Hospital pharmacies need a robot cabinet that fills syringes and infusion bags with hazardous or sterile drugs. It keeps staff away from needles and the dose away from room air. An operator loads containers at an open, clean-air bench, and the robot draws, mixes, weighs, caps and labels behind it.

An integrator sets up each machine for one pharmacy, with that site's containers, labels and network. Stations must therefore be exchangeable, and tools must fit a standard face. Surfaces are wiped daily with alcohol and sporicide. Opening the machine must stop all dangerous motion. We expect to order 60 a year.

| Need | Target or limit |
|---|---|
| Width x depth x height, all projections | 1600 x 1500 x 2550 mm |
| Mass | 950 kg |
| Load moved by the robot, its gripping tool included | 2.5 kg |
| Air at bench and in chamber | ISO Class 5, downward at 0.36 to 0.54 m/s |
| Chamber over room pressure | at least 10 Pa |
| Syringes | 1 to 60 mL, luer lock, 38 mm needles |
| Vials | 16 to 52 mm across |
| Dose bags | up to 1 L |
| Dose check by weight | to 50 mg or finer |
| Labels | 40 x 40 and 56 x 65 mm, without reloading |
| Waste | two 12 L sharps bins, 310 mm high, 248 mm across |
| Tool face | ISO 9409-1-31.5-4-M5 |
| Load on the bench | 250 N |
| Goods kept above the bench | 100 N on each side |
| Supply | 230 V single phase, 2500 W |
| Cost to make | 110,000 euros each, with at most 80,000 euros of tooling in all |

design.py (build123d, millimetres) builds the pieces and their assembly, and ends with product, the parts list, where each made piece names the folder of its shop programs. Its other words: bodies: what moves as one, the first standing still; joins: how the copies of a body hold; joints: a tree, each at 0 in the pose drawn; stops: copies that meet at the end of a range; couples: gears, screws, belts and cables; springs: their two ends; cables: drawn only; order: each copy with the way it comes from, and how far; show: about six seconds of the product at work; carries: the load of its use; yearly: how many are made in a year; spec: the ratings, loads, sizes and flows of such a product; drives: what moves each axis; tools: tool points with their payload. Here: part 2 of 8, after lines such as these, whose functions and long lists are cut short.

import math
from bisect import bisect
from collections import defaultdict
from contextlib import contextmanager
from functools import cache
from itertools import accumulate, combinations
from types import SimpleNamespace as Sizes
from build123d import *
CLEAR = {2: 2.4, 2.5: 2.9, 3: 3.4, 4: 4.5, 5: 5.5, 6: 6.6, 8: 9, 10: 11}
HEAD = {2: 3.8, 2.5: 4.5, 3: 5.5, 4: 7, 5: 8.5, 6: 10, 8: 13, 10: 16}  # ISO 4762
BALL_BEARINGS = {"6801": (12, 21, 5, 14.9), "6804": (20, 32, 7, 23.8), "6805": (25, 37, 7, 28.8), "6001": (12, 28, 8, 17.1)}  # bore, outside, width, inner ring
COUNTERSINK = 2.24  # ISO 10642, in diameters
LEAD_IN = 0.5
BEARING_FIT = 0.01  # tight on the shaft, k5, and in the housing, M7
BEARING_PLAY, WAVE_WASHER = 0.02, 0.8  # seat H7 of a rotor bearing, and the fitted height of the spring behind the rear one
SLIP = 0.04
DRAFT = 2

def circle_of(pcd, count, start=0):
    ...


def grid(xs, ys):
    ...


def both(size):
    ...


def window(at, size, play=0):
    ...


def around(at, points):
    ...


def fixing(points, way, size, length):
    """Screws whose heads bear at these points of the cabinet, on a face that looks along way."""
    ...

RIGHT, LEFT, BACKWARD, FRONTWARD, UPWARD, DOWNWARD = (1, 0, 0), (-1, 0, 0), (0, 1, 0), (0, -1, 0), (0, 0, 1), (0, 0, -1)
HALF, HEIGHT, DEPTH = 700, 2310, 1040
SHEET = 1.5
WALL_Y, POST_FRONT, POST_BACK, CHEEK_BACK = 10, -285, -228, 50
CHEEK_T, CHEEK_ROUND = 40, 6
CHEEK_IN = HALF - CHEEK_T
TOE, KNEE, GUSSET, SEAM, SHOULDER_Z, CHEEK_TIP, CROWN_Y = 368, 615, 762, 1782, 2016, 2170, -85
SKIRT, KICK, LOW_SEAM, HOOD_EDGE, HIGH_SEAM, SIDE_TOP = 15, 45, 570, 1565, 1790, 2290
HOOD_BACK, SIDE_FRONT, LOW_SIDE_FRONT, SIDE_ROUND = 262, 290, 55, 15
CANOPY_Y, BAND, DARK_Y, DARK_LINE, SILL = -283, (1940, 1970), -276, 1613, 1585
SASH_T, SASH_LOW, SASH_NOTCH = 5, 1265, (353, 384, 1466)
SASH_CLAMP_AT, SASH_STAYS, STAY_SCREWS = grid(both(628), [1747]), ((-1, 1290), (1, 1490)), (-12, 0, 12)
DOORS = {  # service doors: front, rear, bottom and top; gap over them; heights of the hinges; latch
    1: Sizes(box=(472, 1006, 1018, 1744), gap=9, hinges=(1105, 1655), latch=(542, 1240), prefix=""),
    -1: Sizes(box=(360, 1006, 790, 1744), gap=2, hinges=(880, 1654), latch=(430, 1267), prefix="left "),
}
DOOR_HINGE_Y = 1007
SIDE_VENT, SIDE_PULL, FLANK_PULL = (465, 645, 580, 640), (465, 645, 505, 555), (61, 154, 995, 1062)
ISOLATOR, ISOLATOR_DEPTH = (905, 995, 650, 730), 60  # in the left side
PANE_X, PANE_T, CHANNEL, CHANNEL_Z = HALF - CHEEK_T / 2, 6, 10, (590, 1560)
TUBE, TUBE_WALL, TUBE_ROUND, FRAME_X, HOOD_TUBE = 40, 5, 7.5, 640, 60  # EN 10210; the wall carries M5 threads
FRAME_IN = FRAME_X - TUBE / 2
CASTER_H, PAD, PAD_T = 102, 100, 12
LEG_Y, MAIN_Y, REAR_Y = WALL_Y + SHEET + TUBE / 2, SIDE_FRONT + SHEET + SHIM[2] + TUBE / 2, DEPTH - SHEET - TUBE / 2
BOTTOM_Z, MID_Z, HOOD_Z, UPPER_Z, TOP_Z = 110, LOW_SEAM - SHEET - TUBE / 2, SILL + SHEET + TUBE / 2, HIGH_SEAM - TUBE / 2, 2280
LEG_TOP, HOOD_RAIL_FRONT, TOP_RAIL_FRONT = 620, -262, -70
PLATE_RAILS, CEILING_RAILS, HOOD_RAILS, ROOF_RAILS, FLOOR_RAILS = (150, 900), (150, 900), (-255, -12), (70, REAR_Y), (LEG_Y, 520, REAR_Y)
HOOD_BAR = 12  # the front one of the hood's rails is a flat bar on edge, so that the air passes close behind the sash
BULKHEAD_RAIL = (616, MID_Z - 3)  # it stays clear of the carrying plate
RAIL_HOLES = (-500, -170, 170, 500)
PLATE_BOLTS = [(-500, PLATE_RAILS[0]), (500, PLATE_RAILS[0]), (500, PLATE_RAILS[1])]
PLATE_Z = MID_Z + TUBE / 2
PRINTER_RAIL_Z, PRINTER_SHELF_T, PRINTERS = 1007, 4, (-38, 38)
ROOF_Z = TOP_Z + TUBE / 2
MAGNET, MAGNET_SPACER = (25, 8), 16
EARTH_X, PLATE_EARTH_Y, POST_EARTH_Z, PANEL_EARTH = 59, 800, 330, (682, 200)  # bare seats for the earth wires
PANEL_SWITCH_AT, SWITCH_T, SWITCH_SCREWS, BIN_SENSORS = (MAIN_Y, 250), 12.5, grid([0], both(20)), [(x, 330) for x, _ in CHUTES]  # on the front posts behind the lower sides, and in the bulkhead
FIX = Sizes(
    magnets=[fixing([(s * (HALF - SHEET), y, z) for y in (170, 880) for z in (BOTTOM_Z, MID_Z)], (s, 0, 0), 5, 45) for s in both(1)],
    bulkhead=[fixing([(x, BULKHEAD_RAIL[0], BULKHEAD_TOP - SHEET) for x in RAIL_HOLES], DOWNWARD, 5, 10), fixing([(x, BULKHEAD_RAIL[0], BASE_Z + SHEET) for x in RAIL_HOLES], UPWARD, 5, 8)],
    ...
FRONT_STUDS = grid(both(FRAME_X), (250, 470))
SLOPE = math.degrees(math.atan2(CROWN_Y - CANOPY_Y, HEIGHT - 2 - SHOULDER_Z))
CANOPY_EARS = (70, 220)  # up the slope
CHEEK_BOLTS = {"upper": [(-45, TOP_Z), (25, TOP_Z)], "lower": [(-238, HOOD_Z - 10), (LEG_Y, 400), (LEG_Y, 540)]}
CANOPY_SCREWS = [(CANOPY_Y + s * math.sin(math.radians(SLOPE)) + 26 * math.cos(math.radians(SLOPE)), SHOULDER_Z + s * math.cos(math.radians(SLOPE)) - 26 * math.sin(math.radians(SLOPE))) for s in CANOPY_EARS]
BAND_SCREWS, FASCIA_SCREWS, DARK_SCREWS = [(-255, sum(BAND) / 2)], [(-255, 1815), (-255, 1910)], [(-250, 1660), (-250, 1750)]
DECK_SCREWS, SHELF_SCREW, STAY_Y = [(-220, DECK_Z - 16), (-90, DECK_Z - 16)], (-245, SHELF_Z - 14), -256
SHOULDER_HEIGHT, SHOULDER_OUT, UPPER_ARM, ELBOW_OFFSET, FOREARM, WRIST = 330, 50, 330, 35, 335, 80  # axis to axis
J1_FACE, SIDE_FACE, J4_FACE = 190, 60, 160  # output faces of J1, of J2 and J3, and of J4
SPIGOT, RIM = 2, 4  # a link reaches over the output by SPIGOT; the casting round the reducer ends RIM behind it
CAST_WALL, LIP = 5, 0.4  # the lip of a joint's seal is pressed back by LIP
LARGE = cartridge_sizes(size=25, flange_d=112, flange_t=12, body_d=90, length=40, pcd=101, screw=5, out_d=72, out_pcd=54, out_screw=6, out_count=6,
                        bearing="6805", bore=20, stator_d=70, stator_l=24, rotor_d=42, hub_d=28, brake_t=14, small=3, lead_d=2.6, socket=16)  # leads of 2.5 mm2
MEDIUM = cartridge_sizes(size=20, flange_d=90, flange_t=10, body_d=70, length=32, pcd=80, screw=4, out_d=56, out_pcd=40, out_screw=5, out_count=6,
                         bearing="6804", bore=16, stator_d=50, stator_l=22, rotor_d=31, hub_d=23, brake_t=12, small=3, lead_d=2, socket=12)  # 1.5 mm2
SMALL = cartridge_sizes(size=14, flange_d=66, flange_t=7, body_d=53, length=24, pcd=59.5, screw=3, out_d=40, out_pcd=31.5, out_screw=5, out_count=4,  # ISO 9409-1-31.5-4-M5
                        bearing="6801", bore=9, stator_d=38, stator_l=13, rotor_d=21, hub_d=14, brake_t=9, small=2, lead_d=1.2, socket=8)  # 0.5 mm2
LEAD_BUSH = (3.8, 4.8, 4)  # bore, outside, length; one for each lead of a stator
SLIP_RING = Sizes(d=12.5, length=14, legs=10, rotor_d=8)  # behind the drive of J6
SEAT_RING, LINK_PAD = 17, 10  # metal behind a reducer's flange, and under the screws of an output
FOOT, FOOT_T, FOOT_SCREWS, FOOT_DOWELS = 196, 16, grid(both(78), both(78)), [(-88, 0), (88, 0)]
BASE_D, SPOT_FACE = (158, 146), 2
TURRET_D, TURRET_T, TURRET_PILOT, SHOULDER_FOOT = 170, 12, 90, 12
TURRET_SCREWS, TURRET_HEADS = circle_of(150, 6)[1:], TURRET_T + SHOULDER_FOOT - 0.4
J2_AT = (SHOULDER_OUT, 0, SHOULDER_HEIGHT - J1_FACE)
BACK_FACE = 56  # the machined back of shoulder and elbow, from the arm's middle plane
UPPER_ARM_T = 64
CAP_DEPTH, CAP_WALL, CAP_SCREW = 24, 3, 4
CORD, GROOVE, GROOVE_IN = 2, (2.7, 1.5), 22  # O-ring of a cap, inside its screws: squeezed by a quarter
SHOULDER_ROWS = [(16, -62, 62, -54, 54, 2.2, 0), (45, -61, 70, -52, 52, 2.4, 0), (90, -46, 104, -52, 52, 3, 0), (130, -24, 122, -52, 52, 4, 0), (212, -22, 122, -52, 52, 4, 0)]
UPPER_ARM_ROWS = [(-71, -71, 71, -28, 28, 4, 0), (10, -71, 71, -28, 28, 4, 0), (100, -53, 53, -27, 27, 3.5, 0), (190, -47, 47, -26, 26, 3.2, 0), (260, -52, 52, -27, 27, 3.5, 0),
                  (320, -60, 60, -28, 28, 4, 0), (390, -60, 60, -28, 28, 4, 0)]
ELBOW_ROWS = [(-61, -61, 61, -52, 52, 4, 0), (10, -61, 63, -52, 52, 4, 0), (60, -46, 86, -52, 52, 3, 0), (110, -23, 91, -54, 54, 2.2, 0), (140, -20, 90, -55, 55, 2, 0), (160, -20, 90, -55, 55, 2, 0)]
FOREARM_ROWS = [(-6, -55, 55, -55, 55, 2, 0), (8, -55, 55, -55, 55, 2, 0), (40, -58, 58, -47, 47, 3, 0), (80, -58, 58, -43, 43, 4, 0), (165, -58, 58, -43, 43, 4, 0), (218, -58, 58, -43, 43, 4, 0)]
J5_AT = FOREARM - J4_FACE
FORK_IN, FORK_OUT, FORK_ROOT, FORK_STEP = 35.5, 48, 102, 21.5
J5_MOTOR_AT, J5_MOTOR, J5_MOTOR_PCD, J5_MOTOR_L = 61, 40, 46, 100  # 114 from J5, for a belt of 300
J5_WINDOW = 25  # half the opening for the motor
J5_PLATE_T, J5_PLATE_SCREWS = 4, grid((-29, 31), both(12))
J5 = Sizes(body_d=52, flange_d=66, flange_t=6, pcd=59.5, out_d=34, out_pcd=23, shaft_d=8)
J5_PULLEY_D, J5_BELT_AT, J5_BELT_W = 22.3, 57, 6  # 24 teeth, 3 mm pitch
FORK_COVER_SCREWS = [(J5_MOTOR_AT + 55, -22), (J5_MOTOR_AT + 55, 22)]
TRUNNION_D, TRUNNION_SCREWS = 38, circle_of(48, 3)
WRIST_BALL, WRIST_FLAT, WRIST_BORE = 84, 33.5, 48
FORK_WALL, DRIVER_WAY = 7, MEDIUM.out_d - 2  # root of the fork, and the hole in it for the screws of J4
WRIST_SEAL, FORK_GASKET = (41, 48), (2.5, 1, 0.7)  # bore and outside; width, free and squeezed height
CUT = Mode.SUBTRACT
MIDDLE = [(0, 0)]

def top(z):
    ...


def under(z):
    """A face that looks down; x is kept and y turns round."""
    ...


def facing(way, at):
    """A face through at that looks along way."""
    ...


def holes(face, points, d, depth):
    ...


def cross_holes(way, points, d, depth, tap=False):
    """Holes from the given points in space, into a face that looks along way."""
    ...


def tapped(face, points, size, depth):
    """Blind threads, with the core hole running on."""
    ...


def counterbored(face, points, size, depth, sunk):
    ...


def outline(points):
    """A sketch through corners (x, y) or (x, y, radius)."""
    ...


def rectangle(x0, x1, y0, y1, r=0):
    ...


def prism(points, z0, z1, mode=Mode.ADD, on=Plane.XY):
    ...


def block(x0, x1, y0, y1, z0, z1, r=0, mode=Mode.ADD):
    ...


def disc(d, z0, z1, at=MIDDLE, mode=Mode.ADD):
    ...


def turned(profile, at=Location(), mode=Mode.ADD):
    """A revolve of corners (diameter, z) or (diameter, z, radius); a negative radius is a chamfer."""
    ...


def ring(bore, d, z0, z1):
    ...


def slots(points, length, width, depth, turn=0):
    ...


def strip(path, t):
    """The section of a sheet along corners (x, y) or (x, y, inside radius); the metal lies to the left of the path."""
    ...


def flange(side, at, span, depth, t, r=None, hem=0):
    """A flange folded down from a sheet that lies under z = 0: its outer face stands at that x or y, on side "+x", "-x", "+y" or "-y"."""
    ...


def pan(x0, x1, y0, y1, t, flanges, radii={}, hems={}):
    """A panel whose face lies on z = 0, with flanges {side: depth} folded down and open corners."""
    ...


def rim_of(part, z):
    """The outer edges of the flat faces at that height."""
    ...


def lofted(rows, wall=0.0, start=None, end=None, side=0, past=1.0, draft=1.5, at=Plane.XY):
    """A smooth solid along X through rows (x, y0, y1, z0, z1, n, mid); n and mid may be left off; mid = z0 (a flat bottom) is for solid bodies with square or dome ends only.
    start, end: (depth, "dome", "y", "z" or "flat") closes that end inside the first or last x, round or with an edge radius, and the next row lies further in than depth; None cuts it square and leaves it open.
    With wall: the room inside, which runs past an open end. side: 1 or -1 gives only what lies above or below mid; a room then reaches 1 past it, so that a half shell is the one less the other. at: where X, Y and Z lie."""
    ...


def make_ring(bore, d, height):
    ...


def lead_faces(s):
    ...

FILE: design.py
def make_motor_can(s):
    """The outer ring of the rear bearing floats in its seat, against a wave washer."""
    with BuildPart() as can:
        lip, seat, seat_end = s.seat_d - 3, s.seat_d + BEARING_PLAY, s.can_floor - s.width - WAVE_WASHER
        turned([(s.stator_d, s.can_face, -LEAD_IN), (s.body_d - 0.5, s.can_face), (s.body_d - 0.5, s.can_face - 4), (s.can_d, s.can_face - 4), (s.can_d, s.can_back, -LEAD_IN), (lip, s.can_back),
                (lip, seat_end), (seat, seat_end), (seat, s.can_floor, -LEAD_IN), (s.stator_d - 3, s.can_floor), (s.stator_d - 3, s.stator_back), (s.stator_d, s.stator_back)])
        holes(top(s.can_face), s.can_screws, CLEAR[s.small], 4)
        holes(top(s.can_floor), s.brake_screws, s.small, s.width + 2)
        for face in lead_faces(s):
            holes(face, MIDDLE, LEAD_BUSH[1], 6)
    return can.part


def make_wave_washer(s):
    """Drawn flat, at its fitted height."""
    return make_ring(s.seat_d - 4.5, s.seat_d - 0.3, WAVE_WASHER)


def make_rotor_shaft(s, flats=True):
    """The brake disc floats on two flats, and the encoder's ring stops on the step behind them."""
    with BuildPart() as shaft:
        front, back, collar, d, end = -s.length / 2 - 2, s.board + 1, s.stator_back + 2, s.shaft_d + BEARING_FIT, s.end_d - SLIP
        turned([(s.bore, front), (d, front, -LEAD_IN), (d, s.can_face - 2), (s.hub_d - SLIP, s.can_face - 2, -0.3), (s.hub_d - SLIP, collar), (s.hub_d + 3, collar),
                (s.hub_d + 3, collar - 3), (s.hub_d, collar - 3), (s.hub_d, s.can_floor), (d, s.can_floor), (d, s.encoder, -0.3), (end, s.encoder), (end, back, -0.3), (s.bore, back)])
        for way in both(1) if flats else ():
            block(*sorted((way * s.end_d / 2, way * d)), -d, d, back, s.can_back + 0.5, mode=CUT)
    return shaft.part


def make_stator(s):
    with BuildPart() as stator:
        ring(s.rotor_d + 1, s.stator_d - SLIP, s.stator_back, s.stator_back + s.stator_l)
    return stator.part


def make_rotor(s):
    with BuildPart() as rotor:
        ring(s.hub_d, s.rotor_d, s.stator_back + 2, s.stator_back + s.stator_l - 2)
    return rotor.part


def make_brake_body(s):
    with BuildPart() as brake:
        turned([(s.shaft_d + 2, s.brake_back), (s.can_d, s.brake_back, -LEAD_IN), (s.can_d, s.can_back), (s.seat_d + 5, s.can_back), (s.seat_d + 5, s.can_back - 5), (s.shaft_d + 2, s.can_back - 5)])
        holes(top(s.can_back), s.brake_screws, CLEAR[s.small], s.brake_t)
    return brake.part


def make_brake_disc(s):
    with BuildPart() as brake:
        with BuildSketch(mode=Mode.PRIVATE) as bore:
            Circle(s.shaft_d / 2 + SLIP)
            Rectangle(s.end_d + SLIP, s.seat_d, mode=Mode.INTERSECT)
        disc(s.seat_d + 4, s.can_back - 4.7, s.can_back - 0.5)
        extrude(top(s.can_back) * bore.sketch, -5, mode=CUT)
    return brake.part


def make_encoder_ring(s):
    """Commutates the motor."""
    with BuildPart() as encoder:
        ring(s.end_d - SLIP, s.seat_d + 3, s.board + 1, s.encoder)
    return encoder.part


def make_output_encoder(s):
    """Sits on the cable sleeve, behind the drive, and gives the joint's own angle as soon as the power is on."""
    with BuildPart() as encoder:
        ring(s.sleeve_d, s.sleeve_d + 8, s.tail, s.board - 2.4)
    return encoder.part


def make_joint_drive(s):
    """Ring board on three spacers, with a read head on each side and a keyed socket each for the harness, in and out."""
    with BuildPart() as drive:
        ring(s.bore + 1, s.can_d, s.board - 1.6, s.board)
        disc(s.small + 2.5, s.board, s.brake_back, s.brake_screws)
        for side in both(1):
            block(-1 - s.socket / 2, s.socket / 2 - 1, *sorted((side * (s.can_d / 2 - 8), side * (s.can_d / 2 - 2))), s.tail, s.board - 1.6)
        holes(top(s.brake_back), s.brake_screws, CLEAR[s.small], 7.6)
    return drive.part


def make_cable_sleeve(s):
    """Turns with the output, and keeps the harness off the rotor shaft."""
    with BuildPart() as sleeve:
        turned([(s.sleeve_d - 2, -1), (s.sleeve_d, -1, -0.3), (s.sleeve_d, s.tail, -0.3), (s.sleeve_d - 2, s.tail)])
    return sleeve.part


def make_slip_ring_case(s):
    """A capsule on three legs, under the screws of the drive."""
    with BuildPart() as case:
        foot, mouth = s.board - 1.6, s.tail - 1
        back = foot - SLIP_RING.legs
        disc(SLIP_RING.d, mouth - SLIP_RING.length, mouth)
        prism([(*p, 2.5) for p in circle_of(s.brake_pcd + 11, 3, 60)], back, back + 1.5)
        disc(s.small + 2.5, back, foot, s.brake_screws)
        holes(top(foot), s.brake_screws, CLEAR[s.small], SLIP_RING.legs)
        holes(top(mouth), MIDDLE, SLIP_RING.rotor_d + 0.1, SLIP_RING.length - 2)
    return case.part


def make_slip_ring_rotor(s):
    """Its shank is bonded into the cable sleeve, so that the gripper's cable turns with the gripper from end to end."""
    with BuildPart() as rotor:
        shank, back = s.sleeve_d - 2 - SLIP, s.tail - SLIP_RING.length + 1.05
        turned([(0, back), (SLIP_RING.rotor_d, back), (SLIP_RING.rotor_d, s.tail), (shank, s.tail), (shank, s.tail + 6, -0.3), (4.2, s.tail + 6), (4.2, s.tail), (0, s.tail)])
    return rotor.part


def make_joint_seal(s):
    with BuildPart() as seal:
        d = s.recess_d
        turned([(d - 8, s.seat), (d + 0.2, s.seat), (d + 0.2, -RIM), (d - 1, LIP - SPIGOT), (d - 3, LIP - SPIGOT), (d - 4, -RIM - 1), (d - 8, -RIM - 1)])
    return seal.part


def reducer_seat(face, s, depth=SEAT_RING):
    """Recess, pilot bore and threads for a cartridge whose output lies on that face."""
    turned([(0, 8), (s.recess_d, 8), (s.recess_d, s.seat), (s.body_d + SLIP + 1, s.seat), (s.body_d + SLIP, s.seat - LEAD_IN), (s.body_d + SLIP, s.seat - depth - 1), (0, s.seat - depth - 1)], face, CUT)
    tapped(face * top(s.seat), s.mounts, s.screw, 2 * s.screw + 2)


def output_seat(face, s, pad=LINK_PAD):
    """Pilot, dowel hole, screw holes and cable way of a link that is screwed to an output on that face."""
    turned([(0, -SPIGOT), (s.out_d + SLIP + 1, -SPIGOT), (s.out_d + SLIP, LEAD_IN - SPIGOT), (s.out_d + SLIP, 0), (0, 0)], face, CUT)
    holes(face * top(pad + 1), s.outputs, CLEAR[s.out_screw], pad + 1)
    holes(face * top(pad + 1), MIDDLE, s.bore, pad + 1)
    holes(face * top(pad + 1), [output_dowel(s)], 5, pad + 1)


def output_dowel(s):
    return (s.out_pcd / 2, 0) if s is SMALL else circle_of(s.out_pcd + 4, 1, 75)[0]


# ---------------------------------------------------------------- arm links

TAPER = 2 * math.tan(math.radians(DRAFT))  # on a diameter
ALONG_Z = Plane((0, 0, 0), x_dir=(0, 0, 1), z_dir=(0, 1, 0))
ALONG_X = Plane((0, 0, 0), x_dir=(1, 0, 0), z_dir=(0, -1, 0))
SIDEWAYS = Rot(-90, 0, 0)  # z along +y
FORWARD = Rot(0, 90, 0)  # z along +x
J2_FACE = Pos(*J2_AT) * Pos(0, SIDE_FACE, 0) * SIDEWAYS
J3_FACE = Pos(0, SIDE_FACE, 0) * SIDEWAYS
J4_SEAT = Pos(J4_FACE, 0, ELBOW_OFFSET) * FORWARD
BACK = Pos(0, -BACK_FACE, 0) * Rot(90, 0, 0)
ARM_MIDDLE = SIDE_FACE - SPIGOT + UPPER_ARM_T / 2
ARM_ENDS = ((0, LARGE), (UPPER_ARM, MEDIUM))


def cap_screws(s):
    return circle_of(s.rim_d - 13, 4, 45)


def barrel(at, d, half, stock):
    """A joint's boss across a link, with draft both ways from the parting."""
    end = half + stock
    turned([(0, -end), (d - TAPER * stock, -end), (d + TAPER * half, 0), (d - TAPER * stock, end), (0, end)], at * SIDEWAYS)


def cap_seat(face, s):
    holes(face, MIDDLE, s.rim_d - 26, 18)
    tapped(face, cap_screws(s), CAP_SCREW, 9)


def base_skin(stock=0):
    with BuildPart() as skin:
        height, (low, high) = J1_FACE - RIM, BASE_D
        with BuildSketch(Plane.XY.offset(-stock)):
            RectangleRounded(FOOT + TAPER * stock, FOOT + TAPER * stock, 20 + TAPER * stock / 2)
        extrude(amount=FOOT_T + stock, taper=DRAFT)
        turned([(0, FOOT_T - 1), (low + 12, FOOT_T - 1), (low + 12, FOOT_T), (low, FOOT_T, 5), (high - (low - high) * stock / (height - FOOT_T), height + stock), (0, height + stock)])
    return skin.part


def base_room(stock=0):
    with BuildPart() as room:
        ring_z, (low, high) = J1_FACE + LARGE.seat - SEAT_RING, BASE_D
        turned([(0, -stock), (low - 11, -stock), (low - 11, 0), (high - 16, ring_z - 22, 8), (LARGE.body_d + 4, ring_z), (0, ring_z)][not stock:])
    return room.part


def make_arm_base():
    with BuildPart() as base:
        add(base_skin())
        add(base_room(1), mode=CUT)
        reducer_seat(top(J1_FACE), LARGE)
        holes(top(FOOT_T), FOOT_SCREWS, CLEAR[10], FOOT_T)
        holes(top(FOOT_T), FOOT_SCREWS, 20, SPOT_FACE)
        holes(under(0), FOOT_DOWELS, 6, 10)
    return base.part


def make_turret_flange():
    with BuildPart() as flange_:
        turned([(0, -SPIGOT), (TURRET_D, -SPIGOT, -1), (TURRET_D, TURRET_T, -1), (TURRET_PILOT - SLIP, TURRET_T), (TURRET_PILOT - SLIP, TURRET_T + 3, -LEAD_IN), (0, TURRET_T + 3)])
        output_seat(top(0), LARGE, TURRET_T + 3)
        tapped(top(TURRET_T), TURRET_SCREWS, 5, 10)
    return flange_.part


@cache
def shoulder_skin(stock=0):
    with BuildPart() as skin:
        add(lofted(SHOULDER_ROWS, end=(72, "z"), at=ALONG_Z))
        barrel(Pos(*J2_AT), LARGE.rim_d, BACK_FACE, stock)
        foot = TURRET_T + SHOULDER_FOOT
        turned([(0, TURRET_T - stock), (TURRET_D - 2, TURRET_T - stock), (TURRET_D - 2, foot - 1, 3), (100, foot + 2), (0, foot + 2)])
    return skin.part


@cache
def shoulder_room():
    with BuildPart() as room:
        add(lofted(SHOULDER_ROWS, CAST_WALL, end=(72, "z"), at=ALONG_Z))
        block(-90, 90, -90, 90, 0, TURRET_T + SHOULDER_FOOT + 3, mode=CUT)
        holes(J2_FACE, MIDDLE, LARGE.rim_d - 4, SEAT_RING - LARGE.seat)
        holes(Pos(*J2_AT) * BACK, MIDDLE, LARGE.rim_d - 4, 15)
    return room.part


def make_shoulder():
    with BuildPart() as shoulder:
        add(shoulder_skin())
        add(shoulder_room(), mode=CUT)
        reducer_seat(J2_FACE, LARGE)
        cap_seat(Pos(*J2_AT) * BACK, LARGE)
        holes(under(TURRET_T), MIDDLE, TURRET_PILOT, SHOULDER_FOOT + 4)
        with Locations(*[top(TURRET_HEADS + 1) * Pos(*p) for p in TURRET_SCREWS]):
            CounterSinkHole(CLEAR[5] / 2, COUNTERSINK * 5 / 2 + 1, SHOULDER_FOOT + 1, 90)
    return shoulder.part


@cache
def upper_arm_skin(stock=0):
    with BuildPart() as skin:
        add(lofted(UPPER_ARM_ROWS, start=(71, "z"), end=(60, "z"), at=ALONG_Z))
        for z, s in ARM_ENDS:
            barrel(Pos(0, 0, z), s.rim_d, UPPER_ARM_T / 2, stock)
    return skin.part


@cache
def upper_arm_room():
    with BuildPart() as room:
        add(lofted(UPPER_ARM_ROWS, CAST_WALL, start=(71, "z"), end=(60, "z"), at=ALONG_Z))
        for z, s in ARM_ENDS:
            holes(upper_arm_face(z, -1), MIDDLE, s.rim_d - 4, SPIGOT + LINK_PAD + 2)
            holes(upper_arm_face(z, 1), MIDDLE, s.rim_d - 4, 14)
    return room.part


def upper_arm_face(z, side):
    return Pos(0, side * UPPER_ARM_T / 2, z) * Rot(-90 * side, 0, 0)


def make_upper_arm():
    """About its own middle plane, with J2 on the y axis."""
    with BuildPart() as arm:
        add(upper_arm_skin())
        add(upper_arm_room(), mode=CUT)
        for z, s in ARM_ENDS:
            output = Pos(0, SPIGOT - UPPER_ARM_T / 2, z) * SIDEWAYS
            output_seat(output, s)
            holes(output * top(LINK_PAD + 3), MIDDLE, s.out_d, 3)
            cap_seat(upper_arm_face(z, 1), s)
    return arm.part


@cache
def elbow_skin(stock=0):
    with BuildPart() as skin:
        add(lofted(ELBOW_ROWS, start=(61, "z"), at=ALONG_X))
        block(J4_FACE - RIM + stock, J4_FACE + 20, -70, 70, -40, 110, mode=CUT)
        barrel(Location(), MEDIUM.rim_d, BACK_FACE, stock)
        turned([(0, 50), (36, 50), (30, LAMP_SEAT + stock), (0, LAMP_SEAT + stock)], LAMP_WAY)
    return skin.part


@cache
def elbow_room():
    with BuildPart() as room:
        add(lofted(ELBOW_ROWS, CAST_WALL, start=(61, "z"), at=ALONG_X))
        block(J4_FACE + MEDIUM.seat - SEAT_RING, J4_FACE + 20, -70, 70, -40, 110, mode=CUT)
        holes(J3_FACE, MIDDLE, MEDIUM.rim_d - 4, SEAT_RING - MEDIUM.seat)
        holes(BACK, MIDDLE, MEDIUM.rim_d - 4, 15)
    return room.part


LAMP_WAY, LAMP_SEAT = Rot(0, -45, 0), 66


def make_elbow():
    with BuildPart() as elbow:
        add(elbow_skin())
        add(elbow_room(), mode=CUT)
        reducer_seat(J3_FACE, MEDIUM)
        reducer_seat(J4_SEAT, MEDIUM)
        cap_seat(BACK, MEDIUM)
        holes(LAMP_WAY * top(LAMP_SEAT), MIDDLE, 12, 14)
    return elbow.part


def make_joint_cap(s):
    """Domed cap with a dished middle, and a spigot that enters the casting."""
    with BuildPart() as cap:
        d, inside = s.rim_d, s.rim_d - 26.6
        turned([(inside - 5, -3), (inside, -3, -LEAD_IN), (inside, 0), (d, 0), (d - 5, CAP_DEPTH, 14), (d - 44, CAP_DEPTH), (d - 52, CAP_DEPTH - 2), (0, CAP_DEPTH - 2),
                (0, CAP_DEPTH - 2 - CAP_WALL), (inside - 5, CAP_DEPTH - 2 - CAP_WALL, 5)])
        turned(rectangle(d - GROOVE_IN - GROOVE[0], d - GROOVE_IN + GROOVE[0], 0, GROOVE[1]), mode=CUT)
        counterbored(top(CAP_DEPTH), cap_screws(s), CAP_SCREW, CAP_DEPTH, CAP_DEPTH - 8)
    return cap.part


def make_cap_ring(s):
    with BuildPart() as o_ring:
        Torus((s.rim_d - GROOVE_IN) / 2, CORD / 2)
    return o_ring.part


@cache
def forearm_skin(stock=0):
    """About the output face of J4."""
    with BuildPart() as skin:
        add(lofted(FOREARM_ROWS, end=(43, "y")))
        block(-20, -SPIGOT - stock, -70, 70, -70, 70, mode=CUT)
    return skin.part


@cache
def forearm_room():
    with BuildPart() as room:
        prism(rectangle(LINK_PAD + 2, FORK_ROOT - FORK_WALL, -FORK_IN - 2, FORK_IN + 2, 8), -34, 34)
        fillet(rim_of(room.part, 34) + rim_of(room.part, -34), 7)
        block(FORK_ROOT, 240, -FORK_IN - 0.5, FORK_IN + 0.5, -60, 60, 6)
        prism(rectangle(J5_MOTOR_AT - J5_WINDOW, J5_MOTOR_AT + J5_WINDOW, -J5_WINDOW, J5_WINDOW, 6), -70, 70, on=Plane.XZ)
        turned([(0, FORK_ROOT - 10), (DRIVER_WAY, FORK_ROOT - 10), (DRIVER_WAY, FORK_ROOT + 3), (0, FORK_ROOT + 3)], FORWARD)
    return room.part


def fork_face(side):
    """The outer face of a prong; x runs along the forearm."""
    return Pos(0, side * FORK_OUT, 0) * Rot(-90 * side, 0, 0)


def make_forearm():
    with BuildPart() as forearm:
        add(forearm_skin())
        add(forearm_room(), mode=CUT)
        for side in both(1):
            block(FORK_STEP, 240, *sorted((side * FORK_OUT, side * 62)), -60, 60, mode=CUT)
        output_seat(FORWARD, MEDIUM, LINK_PAD + 2)
        drive, idle = fork_face(1) * Pos(J5_AT, 0), fork_face(-1) * Pos(J5_AT, 0)
        holes(drive, MIDDLE, J5.body_d + SLIP, FORK_OUT - FORK_IN)
        tapped(drive, circle_of(J5.pcd, 6), 3, 8)
        tapped(fork_face(1) * Pos(J5_MOTOR_AT, 0), J5_PLATE_SCREWS, 3, 7)
        holes(idle, MIDDLE, TRUNNION_D, FORK_OUT - FORK_IN)
        tapped(idle, TRUNNION_SCREWS, 3, 8)
        for side in both(1):
            tapped(fork_face(side), FORK_COVER_SCREWS, 3, 8)
    return forearm.part


def fork_cover_outline(inset):
    with BuildSketch() as rim:
        with Locations((J5_AT, 0)):
            Circle(36 - inset)
        add(outline([(22 + inset, -30 + inset, 14 - inset), (J5_AT, -36 + inset), (J5_AT, 36 - inset), (22 + inset, 30 - inset, 14 - inset)]))
    return rim.sketch


def make_fork_cover():
    """Covers the belt on one prong, and the harness on the other. Its bosses stop on the prong, and its rim squeezes the gasket."""
    with BuildPart() as cover:
        for inset, mode in ((0, Mode.ADD), (2, CUT)):
            shell = extrude(top(FORK_GASKET[2]) * fork_cover_outline(inset), 23 - inset - FORK_GASKET[2], mode=Mode.PRIVATE)
            add(shell.fillet(9 - inset, rim_of(shell, 23 - inset)), mode=mode)
        disc(10, 0, 21.5, FORK_COVER_SCREWS)
        counterbored(top(23), FORK_COVER_SCREWS, 3, 23, 17)
    return cover.part


def make_fork_gasket():
    with BuildPart() as gasket:
        width, t, _ = FORK_GASKET
        extrude(fork_cover_outline(0), t)
        extrude(fork_cover_outline(width), t, mode=CUT)
    return gasket.part


def make_fork_plug():
    """Its bead snaps behind the root of the fork."""
    with BuildPart() as plug:
        d, t = DRIVER_WAY, FORK_WALL
        turned([(0, 2), (d + 5, 2, 1), (d + 5, 0), (d, 0), (d, -t), (d + 1.2, -t), (d - 2, -t - 3), (d - 7, -t - 3), (d - 7, -1), (0, -1)])
    return plug.part


def make_wrist_seal(gap):
    """Its back lies on z = 0, and its lip is pressed back by the face across the gap."""
    with BuildPart() as seal:
        bore, d = WRIST_SEAL
        turned([(bore, 0), (d, 0), (d, gap + LIP), (d - 2, gap + LIP), (bore, 1)])
    return seal.part


def wrist_blank():
    with BuildPart() as blank:
        seat, ball = WRIST + SMALL.seat, WRIST_BALL / 2
        turned([(0, -ball + 4), (WRIST_BALL, -ball + 4, 30), (WRIST_BALL, 22, 20), (SMALL.flange_d, 46, 20), (SMALL.flange_d, seat, -LEAD_IN), (SMALL.body_d + SLIP, seat, -LEAD_IN),
                (SMALL.body_d + SLIP, WRIST + SMALL.can_face - 8), (WRIST_BORE, WRIST + SMALL.can_face - 8), (WRIST_BORE, -22), (0, -22)])
    return blank.part


def make_wrist():
    """Along z, with J5 on the y axis."""
    with BuildPart() as wrist:
        seat, ball = WRIST + SMALL.seat, WRIST_BALL / 2
        add(wrist_blank())
        for side in both(1):
            block(-ball, ball, *sorted((side * WRIST_FLAT, side * (ball + 1))), -ball, seat, mode=CUT)
        tapped(top(seat), SMALL.mounts, SMALL.screw, 8)
        drive, idle = Pos(0, WRIST_FLAT, 0) * SIDEWAYS, Pos(0, -WRIST_FLAT, 0) * Rot(90, 0, 0)
        holes(drive, MIDDLE, J5.out_d + SLIP, 1.5)
        holes(drive, circle_of(J5.out_pcd, 6), CLEAR[3], 8)
        holes(idle, MIDDLE, 32, WRIST_FLAT + 26)
        holes(idle, MIDDLE, BALL_BEARINGS["6805"][1] - BEARING_FIT, 7)
    return wrist.part


def make_bend_reducer_housing():
    """About the prong's outer face, like the other parts of J5."""
    with BuildPart() as housing:
        inner = FORK_IN + 0.5 - FORK_OUT
        turned([(J5.out_d + 0.4, inner), (J5.body_d, inner, -LEAD_IN), (J5.body_d, 0), (J5.flange_d, 0), (J5.flange_d, J5.flange_t, -LEAD_IN), (J5.shaft_d + 0.2, J5.flange_t), (J5.shaft_d + 0.2, 3), (J5.out_d + 0.4, 3)])
        counterbored(top(J5.flange_t), circle_of(J5.pcd, 6), 3, J5.flange_t, 3)
    return housing.part


def make_bend_reducer_output():
    with BuildPart() as output:
        face = WRIST_FLAT - 1.5 - FORK_OUT
        turned([(0, face), (J5.out_d, face, -LEAD_IN), (J5.out_d, 2.5), (J5.out_d - 2, 2.5), (J5.out_d - 2, -6), (0, -6)])
        holes(under(face), circle_of(J5.out_pcd, 6), 3, 8)
    return output.part


def make_bend_reducer_input():
    with BuildPart() as shaft:
        turned([(0, -5), (J5.out_d - 2.4, -5), (J5.out_d - 2.4, 2.5), (J5.shaft_d, 2.5), (J5.shaft_d, 18, -LEAD_IN), (0, 18)])
    return shaft.part


def make_bend_motor():
    """Flange on z = 0."""
    with BuildPart() as motor:
        half = J5_MOTOR / 2
        block(-half, half, -half, half, -J5_MOTOR_L, 0, 4)
        disc(30, 0, 2.5)
        holes(top(2.5), MIDDLE, J5.shaft_d + 0.2, 40)
        holes(top(0), circle_of(J5_MOTOR_PCD, 4, 45), 3, 8)
    return motor.part


def make_bend_motor_shaft():
    with BuildPart() as shaft:
        turned([(0, -37), (J5.shaft_d, -37), (J5.shaft_d, 18, -LEAD_IN), (0, 18)])
    return shaft.part


def make_bend_motor_plate():
    """The slots tension the belt."""
    with BuildPart() as plate:
        block(-36, 38, -22, 22, 0, J5_PLATE_T, 8)
        holes(top(J5_PLATE_T), MIDDLE, 30.3, J5_PLATE_T)
        holes(top(J5_PLATE_T), circle_of(J5_MOTOR_PCD, 4, 45), CLEAR[3], J5_PLATE_T)
        slots(J5_PLATE_SCREWS, 7, J5_PLATE_T, J5_PLATE_T)
    return plate.part


def make_pulley():
    with BuildPart() as pulley:
        d, rim = J5_PULLEY_D, J5_PULLEY_D + 5
        turned([(J5.shaft_d, -1.5), (rim, -1.5), (rim, -0.5), (d, -0.5), (d, J5_BELT_W + 0.5), (rim, J5_BELT_W + 0.5), (rim, J5_BELT_W + 1.5), (J5.shaft_d, J5_BELT_W + 1.5)])
    return pulley.part


def make_belt():
    with BuildPart() as belt:
        with BuildSketch():
            SlotCenterToCenter(J5_AT - J5_MOTOR_AT, J5_PULLEY_D + 3)
            SlotCenterToCenter(J5_AT - J5_MOTOR_AT, J5_PULLEY_D, mode=CUT)
        extrude(amount=J5_BELT_W)
    return belt.part


def make_trunnion():
    """Hollow pin of the idle prong, in its thin-section bearing."""
    with BuildPart() as trunnion:
        shoulder = WRIST_FLAT - FORK_OUT
        turned([(18, 3, -1), (56, 3, -LEAD_IN), (56, 0), (TRUNNION_D - SLIP, 0), (TRUNNION_D - SLIP, -11, -LEAD_IN), (28, -11), (28, shoulder), (25 + BEARING_FIT, shoulder), (25 + BEARING_FIT, shoulder - 7, -LEAD_IN), (18, shoulder - 7, -1)])
        holes(top(3), TRUNNION_SCREWS, CLEAR[3], 3)
    return trunnion.part


def make_arm_lamp():
    with BuildPart() as lamp:
        turned([(0, -12), (12, -12), (12, 0), (24, 0), (24, 4), (21, 4), (21, 22, 10), (0, 22)])
    return lamp.part


# ---------------------------------------------------------------- frame

def front(y):
    """A face that looks at the operator; its x and y are the cabinet's x and z."""
    return Location(Plane.XZ.offset(-y))


def side(x, way=None):
    """A face that looks right or left; its y is the cabinet's z, and its x the cabinet's y, or -y if it looks left."""
    way = way or math.copysign(1, x)
    return Location(Plane((x, 0, 0), x_dir=(0, way, 0), z_dir=(way, 0, 0)))


def rear(y):
    return Location(Plane((0, y, 0), x_dir=(-1, 0, 0), z_dir=BACKWARD))


def flank(x, z0, z1):
    """The place of a side piece that is drawn for the right: on the left it is turned over between those heights."""
    return side(x) if x > 0 else top(z0 + z1) * Rot(0, 180, 0) * side(-x)


def holes_for(place, fixings, depth=4):
    """Clearance holes for these fixings, in a piece that stands at place."""
    for fix in fixings:
        with Locations(*[place.inverse() * facing(fix.way, p) for p in fix.points]):
            Cylinder(CLEAR[fix.size] / 2, 2 * depth, mode=CUT)


def left_hand(part):
    with BuildPart() as piece:
        add(mirror(part, Plane.YZ, mode=Mode.PRIVATE))
    return piece.part


def lengthwise(x, y, z):
    return Pos(x, y, z) * Rot(-90, 0, 0)


def crosswise(y, z):
    return Pos(-FRAME_IN, y, z) * Rot(0, 90, 0)


def handed(x):
    """A left tube is a right one turned over."""
    return Rot(0, 0, 180 * (x < 0))


ON_BOTTOM, HALF_TUBE = BOTTOM_Z + TUBE / 2, TUBE / 2
TUBES = {  # length and places
    "Bottom rail": (REAR_Y - LEG_Y + TUBE, [lengthwise(x, LEG_Y - HALF_TUBE, BOTTOM_Z) for x in both(FRAME_X)]),
    "Leg": (LEG_TOP - ON_BOTTOM, [Pos(x, LEG_Y, ON_BOTTOM) * handed(x) for x in both(FRAME_X)]),
    "Post": (TOP_Z - HALF_TUBE - ON_BOTTOM, [Pos(x, y, ON_BOTTOM) * Rot(0, 0, turn) for y, turn in ((MAIN_Y, 0), (REAR_Y, 180)) for x in both(FRAME_X)]),
    "Short rail": (MAIN_Y - LEG_Y - TUBE, [lengthwise(x, LEG_Y + HALF_TUBE, z) for x, z in grid(both(FRAME_X), (MID_Z, UPPER_Z))]),
    "Side rail": (REAR_Y - MAIN_Y - TUBE, [lengthwise(x, MAIN_Y + HALF_TUBE, z) for x, z in [*grid(both(FRAME_X), (MID_Z, UPPER_Z)), (FRAME_X, PRINTER_RAIL_Z)]]),
    "Hood rail": (MAIN_Y - HALF_TUBE - HOOD_RAIL_FRONT, [lengthwise(x, HOOD_RAIL_FRONT, HOOD_Z - 10) * handed(x) for x in both(FRAME_X)]),
    "Top rail": (REAR_Y + HALF_TUBE - TOP_RAIL_FRONT, [lengthwise(x, TOP_RAIL_FRONT, TOP_Z) * handed(x) for x in both(FRAME_X)]),
    "Plate rail": (2 * FRAME_IN, [crosswise(y, MID_Z) for y in PLATE_RAILS]),
    "Cross rail": (2 * FRAME_IN, [crosswise(y, z) for y, z in [*grid(FLOOR_RAILS, [BOTTOM_Z]), BULKHEAD_RAIL, (REAR_Y, MID_Z), (HOOD_RAILS[1], HOOD_Z), *grid((*CEILING_RAILS, REAR_Y), [UPPER_Z]), *grid(ROOF_RAILS, [TOP_Z])]]),
}


def make_tube(name):
    """Its holes are drilled and tapped in the welded frame, through one template for each face. Every copy has the threads that any of them needs."""
    (length, places), high = TUBES[name], (HOOD_TUBE if name == "Hood rail" else TUBE) / 2
    through = [fixing([(s * FRAME_IN, y, z) for y, z in CHEEK_BOLTS["upper"] + CHEEK_BOLTS["lower"]], (-s, 0, 0), 6, 0) for s in both(1)]  # heads pass the inner wall
    through += [fixing([(x, WALL_Y, z) for x, z in FRONT_STUDS], FRONTWARD, 5, 0), fixing([(*p, PLATE_Z) for p in PLATE_BOLTS], UPWARD, 8, 0)]
    with BuildPart() as tube:
        block(-HALF_TUBE, HALF_TUBE, -high, high, 0, length, TUBE_ROUND)
        block(TUBE_WALL - HALF_TUBE, HALF_TUBE - TUBE_WALL, TUBE_WALL - high, high - TUBE_WALL, 0, length, TUBE_ROUND - TUBE_WALL, CUT)
        found = set()
        for place in places:
            for fix in through + [fix for fixings in vars(FIX).values() for fix in fixings]:
                for point in fix.points:
                    seat = Plane(place.inverse() * facing(fix.way, point))
                    wall = seat.z_dir * (HALF_TUBE if abs(seat.z_dir.X) > 0.5 else high) + Vector(0, 0, seat.origin.Z)
                    if 0 < wall.Z < length and abs(seat.z_dir.Z) < 0.5 and (seat.origin - wall).cross(seat.z_dir).length < 0.01 and -0.01 < (seat.origin - wall).dot(seat.z_dir) < (fix.length or 2):
                        found.add((tuple(round(v) for v in seat.z_dir), tuple(round(v, 2) for v in wall), *((fix.size, TUBE_WALL + 1) if fix.length else (CLEAR[fix.size], TUBE))))
        for way, point, d, depth in sorted(found):
            cross_holes(way, [point], d, depth)
            if d == CLEAR[6]:
                cross_holes(way, [point], HEAD[6] + 1.5, TUBE_WALL + 1)
    return tube.part


def make_hood_bar():
    with BuildPart() as bar:
        block(*both(FRAME_IN), *both(HOOD_BAR / 2), *both(HALF_TUBE))
        tapped(top(HALF_TUBE), grid(both(RAIL_HOLES[-1]), [0]), 5, 10)
        tapped(under(-HALF_TUBE), grid(RAIL_HOLES, [0]), 5, 10)
    return bar.part


def make_caster_pad():
    """Fills a corner between two bottom rails."""
    with BuildPart() as pad:
        block(*window((0, 0), (PAD, PAD)), 0, PAD_T, 8)
        holes(top(PAD_T), MIDDLE, 12, PAD_T)
    return pad.part

def make_caster():
    """Levelling caster with its foot wound down; the stem stands on z = 0."""
    with BuildPart() as caster:
        turned([(0, 14), (12, 14, -1), (12, 0), (90, 0), (90, -54, 8), (30, -54), (30, -88), (64, -88), (64, -CASTER_H, 2), (0, -CASTER_H)])
        with Locations(Pos(56, 0, 35 - CASTER_H) * Rot(90, 0, 0)):
            Cylinder(31.5, 30)
    return caster.part


# ---------------------------------------------------------------- outer panels

def make_upper_cheek(hand=1):
    """The outer face lies on z = 0."""
    with BuildPart() as cheek:
        prism([(POST_FRONT, SEAM + 0.5), (POST_FRONT, SHOULDER_Z, 90), (CROWN_Y, HEIGHT, 25), (CHEEK_BACK, HEIGHT), (CHEEK_BACK, CHEEK_TIP, 30), (POST_BACK, SEAM + 0.5)], -CHEEK_T, 0)
        seam = [e for e in rim_of(cheek.part, 0) if abs(e.center().Y - SEAM) < 1]
        fillet([e for e in rim_of(cheek.part, 0) if e not in seam], CHEEK_ROUND)
        prism([(-60, 2235, 12), (25, 2235, 12), (25, 2180, 12), (-195, 1875, 12), (-215, 2010, 12)], -CHEEK_T, -10, CUT)
        cheek_threads(CHEEK_BOLTS["upper"], 6)
        cheek_threads(CANOPY_SCREWS + BAND_SCREWS + FASCIA_SCREWS, 5)
    return cheek.part if hand > 0 else left_hand(cheek.part)


def make_lower_cheek(hand=1):
    """Post and gusset; the inner face of the gusset is sunk above and below the deck."""
    with BuildPart() as cheek:
        prism([(POST_FRONT, SEAM - 0.5), (POST_BACK, SEAM - 0.5), (POST_BACK, GUSSET, 30), (WALL_Y - 2, LOW_SEAM, 15), (CHEEK_BACK, LOW_SEAM), (CHEEK_BACK, TOE), (0, TOE, 15), (POST_FRONT, KNEE, 60)], -CHEEK_T, 0)
        seam = [e for e in rim_of(cheek.part, 0) if abs(e.center().Y - SEAM) < 1]
        fillet([e for e in rim_of(cheek.part, 0) if e not in seam], CHEEK_ROUND)
        for recess in ([(-264, 650, 9), (-112, 650, 9), (-264, 774, 9)], [(-240, 598, 9), (-52, 598, 9), (-8, 562, 9), (-8, 397, 9)]):
            prism(recess, -CHEEK_T, 5 - CHEEK_T, CUT)
        cheek_threads(CHEEK_BOLTS["lower"], 6)
        cheek_threads(DARK_SCREWS + DECK_SCREWS + [SHELF_SCREW, (STAY_Y, dict(SASH_STAYS)[hand])], 5)
    return cheek.part if hand > 0 else left_hand(cheek.part)


def cheek_threads(points, size):
    tapped(under(-CHEEK_T), [(y, -z) for y, z in points], size, 2.5 * size + 2)


def ear_holes(points, y):
    """Through both end flanges of a front panel whose face stands at y."""
    for way in both(1):
        cross_holes((way, 0, 0), [(way * CHEEK_IN, z, y - at) for at, z in points], CLEAR[5], 3)


CANOPY_AT = Pos(0, CANOPY_Y, SHOULDER_Z) * Rot(90 - SLOPE, 0, 0)


def make_canopy():
    """The slope lies on z = 0."""
    with BuildPart() as canopy:
        corners = [(CANOPY_Y, BAND[1] + 1, 0), (CANOPY_Y, SHOULDER_Z, 86), (CROWN_Y, HEIGHT - 2, 21), (CHEEK_BACK - 2, HEIGHT - 2, 0)]
        path = [(*tuple((CANOPY_AT.inverse() * Pos(0, y, z)).position)[1:], r) for y, z, r in corners]
        prism(strip(path[::-1], 2), 4 - CHEEK_IN, CHEEK_IN - 4, on=Plane.YZ)
        for way, name in zip(both(1), ("-x", "+x")):
            flange(name, way * CHEEK_IN, (CANOPY_EARS[0] - 30, CANOPY_EARS[1] + 30), 40, 2)
            cross_holes((way, 0, 0), [(way * CHEEK_IN, s, -26) for s in CANOPY_EARS], CLEAR[5], 3)
    return canopy.part


def front_panel(z0, z1, y, screws, ears=None, lips=True):
    block(4 - CHEEK_IN, CHEEK_IN - 4, z0 + 4 * lips, z1 - 4 * lips, -2, 0)
    for way, name in zip(both(1), "-+"):
        flange(name + "x", way * CHEEK_IN, ears or (z0 + 6, z1 - 6), 40, 2)
        if lips:
            flange(name + "y", z1 if way > 0 else z0, (50 - CHEEK_IN, CHEEK_IN - 50), 14, 2)
    if lips:
        for way in both(1):
            for edge in (z0, z1 - 4):
                block(*sorted((way * (CHEEK_IN - 4), way * (CHEEK_IN - 48))), edge, edge + 4, -2, 0)
    ear_holes(screws, y)


def make_canopy_band():
    with BuildPart() as band:
        front_panel(*BAND, CANOPY_Y + 2, BAND_SCREWS, lips=False)
    return band.part


def make_fascia():
    with BuildPart() as fascia:
        front_panel(SEAM + 1, BAND[0] - 1, CANOPY_Y, FASCIA_SCREWS)
    return fascia.part


SASH_CLAMP_SCREWS = [(x, z + dz) for x, z in SASH_CLAMP_AT for dz in both(9)]


def make_dark_band():
    with BuildPart() as band:
        front_panel(DARK_LINE + 2, SEAM, DARK_Y, DARK_SCREWS, (DARK_LINE + 22, SEAM - 6))
        holes(top(0), SASH_CLAMP_SCREWS, CLINCH[4][0], 2)
    return band.part


def make_sill():
    with BuildPart() as sill:
        block(1 - CHEEK_IN, CHEEK_IN - 1, SILL + 3, DARK_LINE, -SHEET, 0)
        flange("-y", SILL, (2 - FRAME_IN, FRAME_IN - 2), HOOD_RAILS[0] + HOOD_BAR - DARK_Y, SHEET)
        holes_for(front(DARK_Y), FIX.sill)
    return sill.part


def stay_screws(hand):
    return [(hand * (CHEEK_IN - 13), dict(SASH_STAYS)[hand] + dz) for dz in STAY_SCREWS]


def make_sash():
    """Cut away before the touchscreen."""
    with BuildPart() as sash:
        half, (foot, head, notch) = CHEEK_IN - 4, SASH_NOTCH
        prism([(-half, SASH_LOW, 8), (foot, SASH_LOW, 25), (head, notch, 25), (half, notch, 8), (half, SEAM - 4, 8), (-half, SEAM - 4, 8)], 0, SASH_T)
        holes(top(SASH_T), SASH_CLAMP_SCREWS + stay_screws(1) + stay_screws(-1)[:1], 5.5, SASH_T)
    return sash.part


def make_sash_clamp():
    with BuildPart() as clamp:
        block(-18, 18, -23, 23, 0, 3, 3)
        holes(top(3), grid([0], both(9)), CLEAR[4], 3)
    return clamp.part


def make_sash_stay():
    """Stands on the inner face of a post, behind the sash."""
    with BuildPart() as stay:
        block(DARK_Y - STAY_Y, 12, -22, 22, 0, 20, 3)
        holes(top(20), MIDDLE, CLEAR[5], 20)
        cross_holes(LEFT, [(DARK_Y - STAY_Y, dz, 13) for dz in STAY_SCREWS], 4, 12, tap=True)
    return stay.part


def make_thumb_screw(length):
    with BuildPart() as knob:
        turned([(0, -length), (4, -length, -0.4), (4, 0), (12, 0), (12, 6), (24, 6), (24, 16, 3), (0, 16)])
        holes(top(16), circle_of(27, 6), 7, 10)
    return knob.part


def make_hood_side(hand=1):
    with BuildPart() as hood:
        edge, reach, z0, z1 = POST_BACK + 1, HALF - 1 - FRAME_IN - 4, HOOD_EDGE + 3, ROOF_Z - SHEET
        prism([(edge, z0), (HOOD_BACK, z0), (HOOD_BACK, z1), (CHEEK_BACK + 1, z1), (CHEEK_BACK + 1, CHEEK_TIP - 0.5, 30), (edge, SEAM)], -SHEET, 0)
        flange("-y", HOOD_EDGE, (edge, HOOD_BACK), reach, SHEET)
        flange("+y", ROOF_Z + SHEET, (CHEEK_BACK + 1, HOOD_BACK), reach, SHEET)
        holes_for(side(HALF - 1), FIX.hood_side)
    return hood.part if hand > 0 else left_hand(hood.part)


def make_side_pane():
    with BuildPart() as pane:
        run, fall, edge = WALL_Y - 2 - POST_BACK, GUSSET - LOW_SEAM, WALL_Y - SHEET - 1
        prism([(POST_BACK, HOOD_EDGE), (POST_BACK, GUSSET, 30), (WALL_Y - 12, LOW_SEAM + 10 * fall / run), (edge, LOW_SEAM + 10 * fall / run), (edge, HOOD_EDGE)], *both(PANE_T / 2))
    return pane.part


def make_pane_channel():
    """Takes the rear edge of a side pane, so that the pane spans between post and wall."""
    with BuildPart() as channel:
        half = CHANNEL / 2
        block(-half, half, -CHANNEL, 0, *CHANNEL_Z)
        block(*both(PANE_T / 2), -CHANNEL, -SHEET, *CHANNEL_Z, mode=CUT)
    return channel.part


def make_flank_cover():
    """Pulls off its magnets for the door axes, screens and buttons. Its lips lie over the ends of the wall's flange, so that it serves either way up."""
    with BuildPart() as cover:
        z0, z1 = LOW_SEAM + 0.3, HOOD_EDGE - 0.3
        block(WALL_Y, HOOD_BACK, z0 + 2 * SHEET, z1 - 2 * SHEET, -SHEET, 0)
        for name, edge in (("-y", z0), ("+y", z1)):
            flange(name, edge, (WALL_Y + 6, HOOD_BACK), 12, SHEET)
        fitting_hole(FLANK_PULL)
    return cover.part


def side_panel(z0, z1, fixings, notches, round_front=SIDE_ROUND):
    """The notches clear the rails that run forward."""
    pan(SIDE_FRONT, DEPTH, z0, z1, SHEET, {"-x": HALF - FRAME_IN - 5, "+x": HALF - FRAME_IN - 5, "-y": 30, "+y": 30}, {"-x": round_front})
    for low, high in notches:
        block(SIDE_FRONT, SIDE_FRONT + SHEET, low, high, FRAME_IN - HALF, FRAME_IN + TUBE + 2 - HALF, mode=CUT)
    holes_for(side(HALF), fixings)


def make_side_seal():
    """Closes the gap between the bench and the side panels."""
    with BuildPart() as seal:
        block(-10, 10, HOOD_BACK, SIDE_FRONT, LOW_SEAM + 12, SIDE_TOP - 6, 2)
    return seal.part


def make_upper_side():
    """The same either way up, for both sides."""
    with BuildPart() as panel:
        side_panel(HIGH_SEAM + 1, SIDE_TOP, FIX.upper_side, [(HIGH_SEAM, HIGH_SEAM + 33), (SIDE_TOP - 32, SIDE_TOP)], SHEET)
    return panel.part


HINGE_SCREWS = grid([14], both(15))


def make_middle_side(hand=1):
    """Each has the opening of a service door; the right one has a vent, and the left one the isolator."""
    with BuildPart() as panel:
        door = DOORS[hand]
        y0, y1, z0, z1 = door.box
        side_panel(LOW_SEAM + 4, HIGH_SEAM - 2, FIX.middle_side, [(HOOD_EDGE, HOOD_EDGE + HOOD_TUBE + 3), (HIGH_SEAM - TUBE - 2, HIGH_SEAM)])
        block(y0 - 2, y1 + 2, z0 - 2, z1 + door.gap, -SHEET, 0, 3, CUT)
        holes(top(0), [(DOOR_HINGE_Y + y, z + dz) for z in door.hinges for y, dz in HINGE_SCREWS], CLEAR[4], SHEET)
        fitting_hole(SIDE_VENT if hand > 0 else ISOLATOR)
    return panel.part if hand > 0 else left_hand(panel.part)


def fitting_screws(box):
    return grid(both((box[1] - box[0]) / 2 + 4), [0])


def fitting_hole(box):
    block(box[0] + 5, box[1] - 5, box[2] + 5, box[3] - 5, -SHEET, 0, 3, CUT)
    holes(top(0), [(x, (box[2] + box[3]) / 2) for x in (box[0] - 4, box[1] + 4)], CLEAR[4], SHEET)


def make_lower_side(hand=1):
    """Rests on the rails by its top flanges and is held by four magnets, so that it pulls off for the bins. It takes the actuator of a safety switch with it, which stops the robot."""
    with BuildPart() as panel:
        reach = HALF - FRAME_IN - 5
        block(LOW_SIDE_FRONT + SIDE_ROUND + SHEET, DEPTH - 3, SKIRT, LOW_SEAM - 3, -SHEET, 0)
        flange("-x", LOW_SIDE_FRONT, (SKIRT, LOW_SEAM - 3), 32, SHEET, SIDE_ROUND)
        flange("+x", DEPTH, (SKIRT, LOW_SEAM - 6), reach, SHEET)
        for span in ((LOW_SIDE_FRONT + 25, MAIN_Y - 24), (MAIN_Y + 24, REAR_Y - 24)):
            flange("+y", LOW_SEAM, span, reach, SHEET)
        holes_for(side(HALF), [fixing([(PANEL_EARTH[0], DEPTH, PANEL_EARTH[1])], BACKWARD, 4, 0)])
        holes(Pos(*PANEL_SWITCH_AT) * Rot(0, 0, 90), SWITCH_SCREWS, 4, SHEET)
        fitting_hole(SIDE_PULL)
    return panel.part if hand > 0 else left_hand(panel.part)


def make_pot_magnet():
    """Its face lies on z = 0."""
    with BuildPart() as magnet:
        d, h = MAGNET
        turned([(COUNTERSINK * 5, 0), (d, 0), (d, -h, -LEAD_IN), (CLEAR[5], -h), (CLEAR[5], (CLEAR[5] - COUNTERSINK * 5) / 2)])
    return magnet.part


def make_magnet_spacer():
    return make_ring(6, MAGNET_SPACER, HALF - SHEET - MAGNET[1] - FRAME_X - HALF_TUBE)


def make_flush_fitting(box, vent=False):
    """A pull, or a vent, that is pushed into its opening and screwed from inside."""
    with BuildPart() as fitting:
        w, h = (box[1] - box[0]) / 2, (box[3] - box[2]) / 2
        block(-w - 10, w + 10, -h, h, 0, 6, 5)
        block(5.3 - w, w - 5.3, 5.3 - h, h - 5.3, -20, 0, 3)
        if vent:
            slots(grid([0], range(-18, 19, 9)), 2 * w - 24, 5, 25)
        else:
            block(8 - w, w - 8, 8 - h, h - 8, -18, 6, 3, CUT)
        holes(top(5), fitting_screws(box), 4, 5)
    return fitting.part


def make_isolator():
    """Enclosed, with a handle that takes a padlock."""
    with BuildPart() as isolator:
        w, h = (ISOLATOR[1] - ISOLATOR[0]) / 2, (ISOLATOR[3] - ISOLATOR[2]) / 2
        block(-w - 10, w + 10, -h, h, 0, 6, 5)
        block(5.3 - w, w - 5.3, 5.3 - h, h - 5.3, -ISOLATOR_DEPTH, 0, 3)
        disc(56, 6, 10)
        block(-6, 6, -26, 26, 10, 22, 4)
        cross_holes(RIGHT, [(6, 16, 16)], 7, 12)
        holes(top(5), fitting_screws(ISOLATOR), 4, 5)
    return isolator.part


LATCH_SCREWS, STRIKE_T, SWITCH_AT = grid([0], both(55)), 4, (3, 110)
ACTUATOR_AT, ACTUATOR_T = (SWITCH_AT[0] + 24, SWITCH_AT[1]), STRIKE_T + SWITCH_T - 0.5  # face to face with the switch, 4 from it and past the edge of the strike
CAM_Z, CAM_T = -SHEET - STRIKE_T - 0.5, 4


def make_service_door(hand=1):
    with BuildPart() as leaf:
        door = DOORS[hand]
        y0, y1, z0, z1 = door.box
        block(y0, y1, z0 + 3, z1 - 3, -SHEET, 0)
        for name, edge in (("-y", z0), ("+y", z1)):
            flange(name, edge, (y0, y1), 12, SHEET)
        holes(top(0), [(DOOR_HINGE_Y - y, z + dz) for z in door.hinges for y, dz in HINGE_SCREWS], CLEAR[4], SHEET)
        holes(Pos(*door.latch), LATCH_SCREWS, CLEAR[4], SHEET)
        holes(Pos(*door.latch), MIDDLE, 12, SHEET)
        holes(Pos(y0, door.latch[1]), around(ACTUATOR_AT, SWITCH_SCREWS), 4, SHEET)
    return leaf.part


def make_door_strike():
    with BuildPart() as strike:
        block(-30, 14, -150, 150, -STRIKE_T, 0, 3)
        holes(top(0), around(SWITCH_AT, SWITCH_SCREWS), 4, STRIKE_T)
    return strike.part


def make_door_switch(t):
    """The switch, or its coded actuator; at the service doors they sense each other by their long sides."""
    with BuildPart() as switch:
        block(-10, 10, -28, 28, 0, t, 2)
        holes(top(t), SWITCH_SCREWS, CLEAR[4], t)
    return switch.part


def make_hinge_leaf(fixed):
    """About the pin, which is the y axis."""
    with BuildPart() as leaf:
        way = 1 if fixed else -1
        block(*sorted((way * 6.5, way * 24)), -25, 25, -6, 0, 2)
        for y0, y1 in ((-25, -12.2), (12.2, 25)) if fixed else ((-12, 12),):
            block(*sorted((0, way * 8)), y0, y1, -5.8, 0)
            turned([(0, y0), (11.8, y0), (11.8, y1), (0, y1)], SIDEWAYS)
        turned([(0, -13), (5 + 0.1 * (not fixed), -13), (5 + 0.1 * (not fixed), 13), (0, 13)], SIDEWAYS, Mode.ADD if fixed else CUT)
        holes(top(-1), [(way * x, y) for x, y in HINGE_SCREWS], 4, 5)
    return leaf.part


def make_latch_body():
    with BuildPart() as latch:
        block(-14, 14, -72, 62, 0, 6, 6)
        disc(18, 6, 9, [(0, -61)])
        holes(top(6), MIDDLE, 10.1, 6)
        holes(top(5), LATCH_SCREWS, 4, 5)
    return latch.part
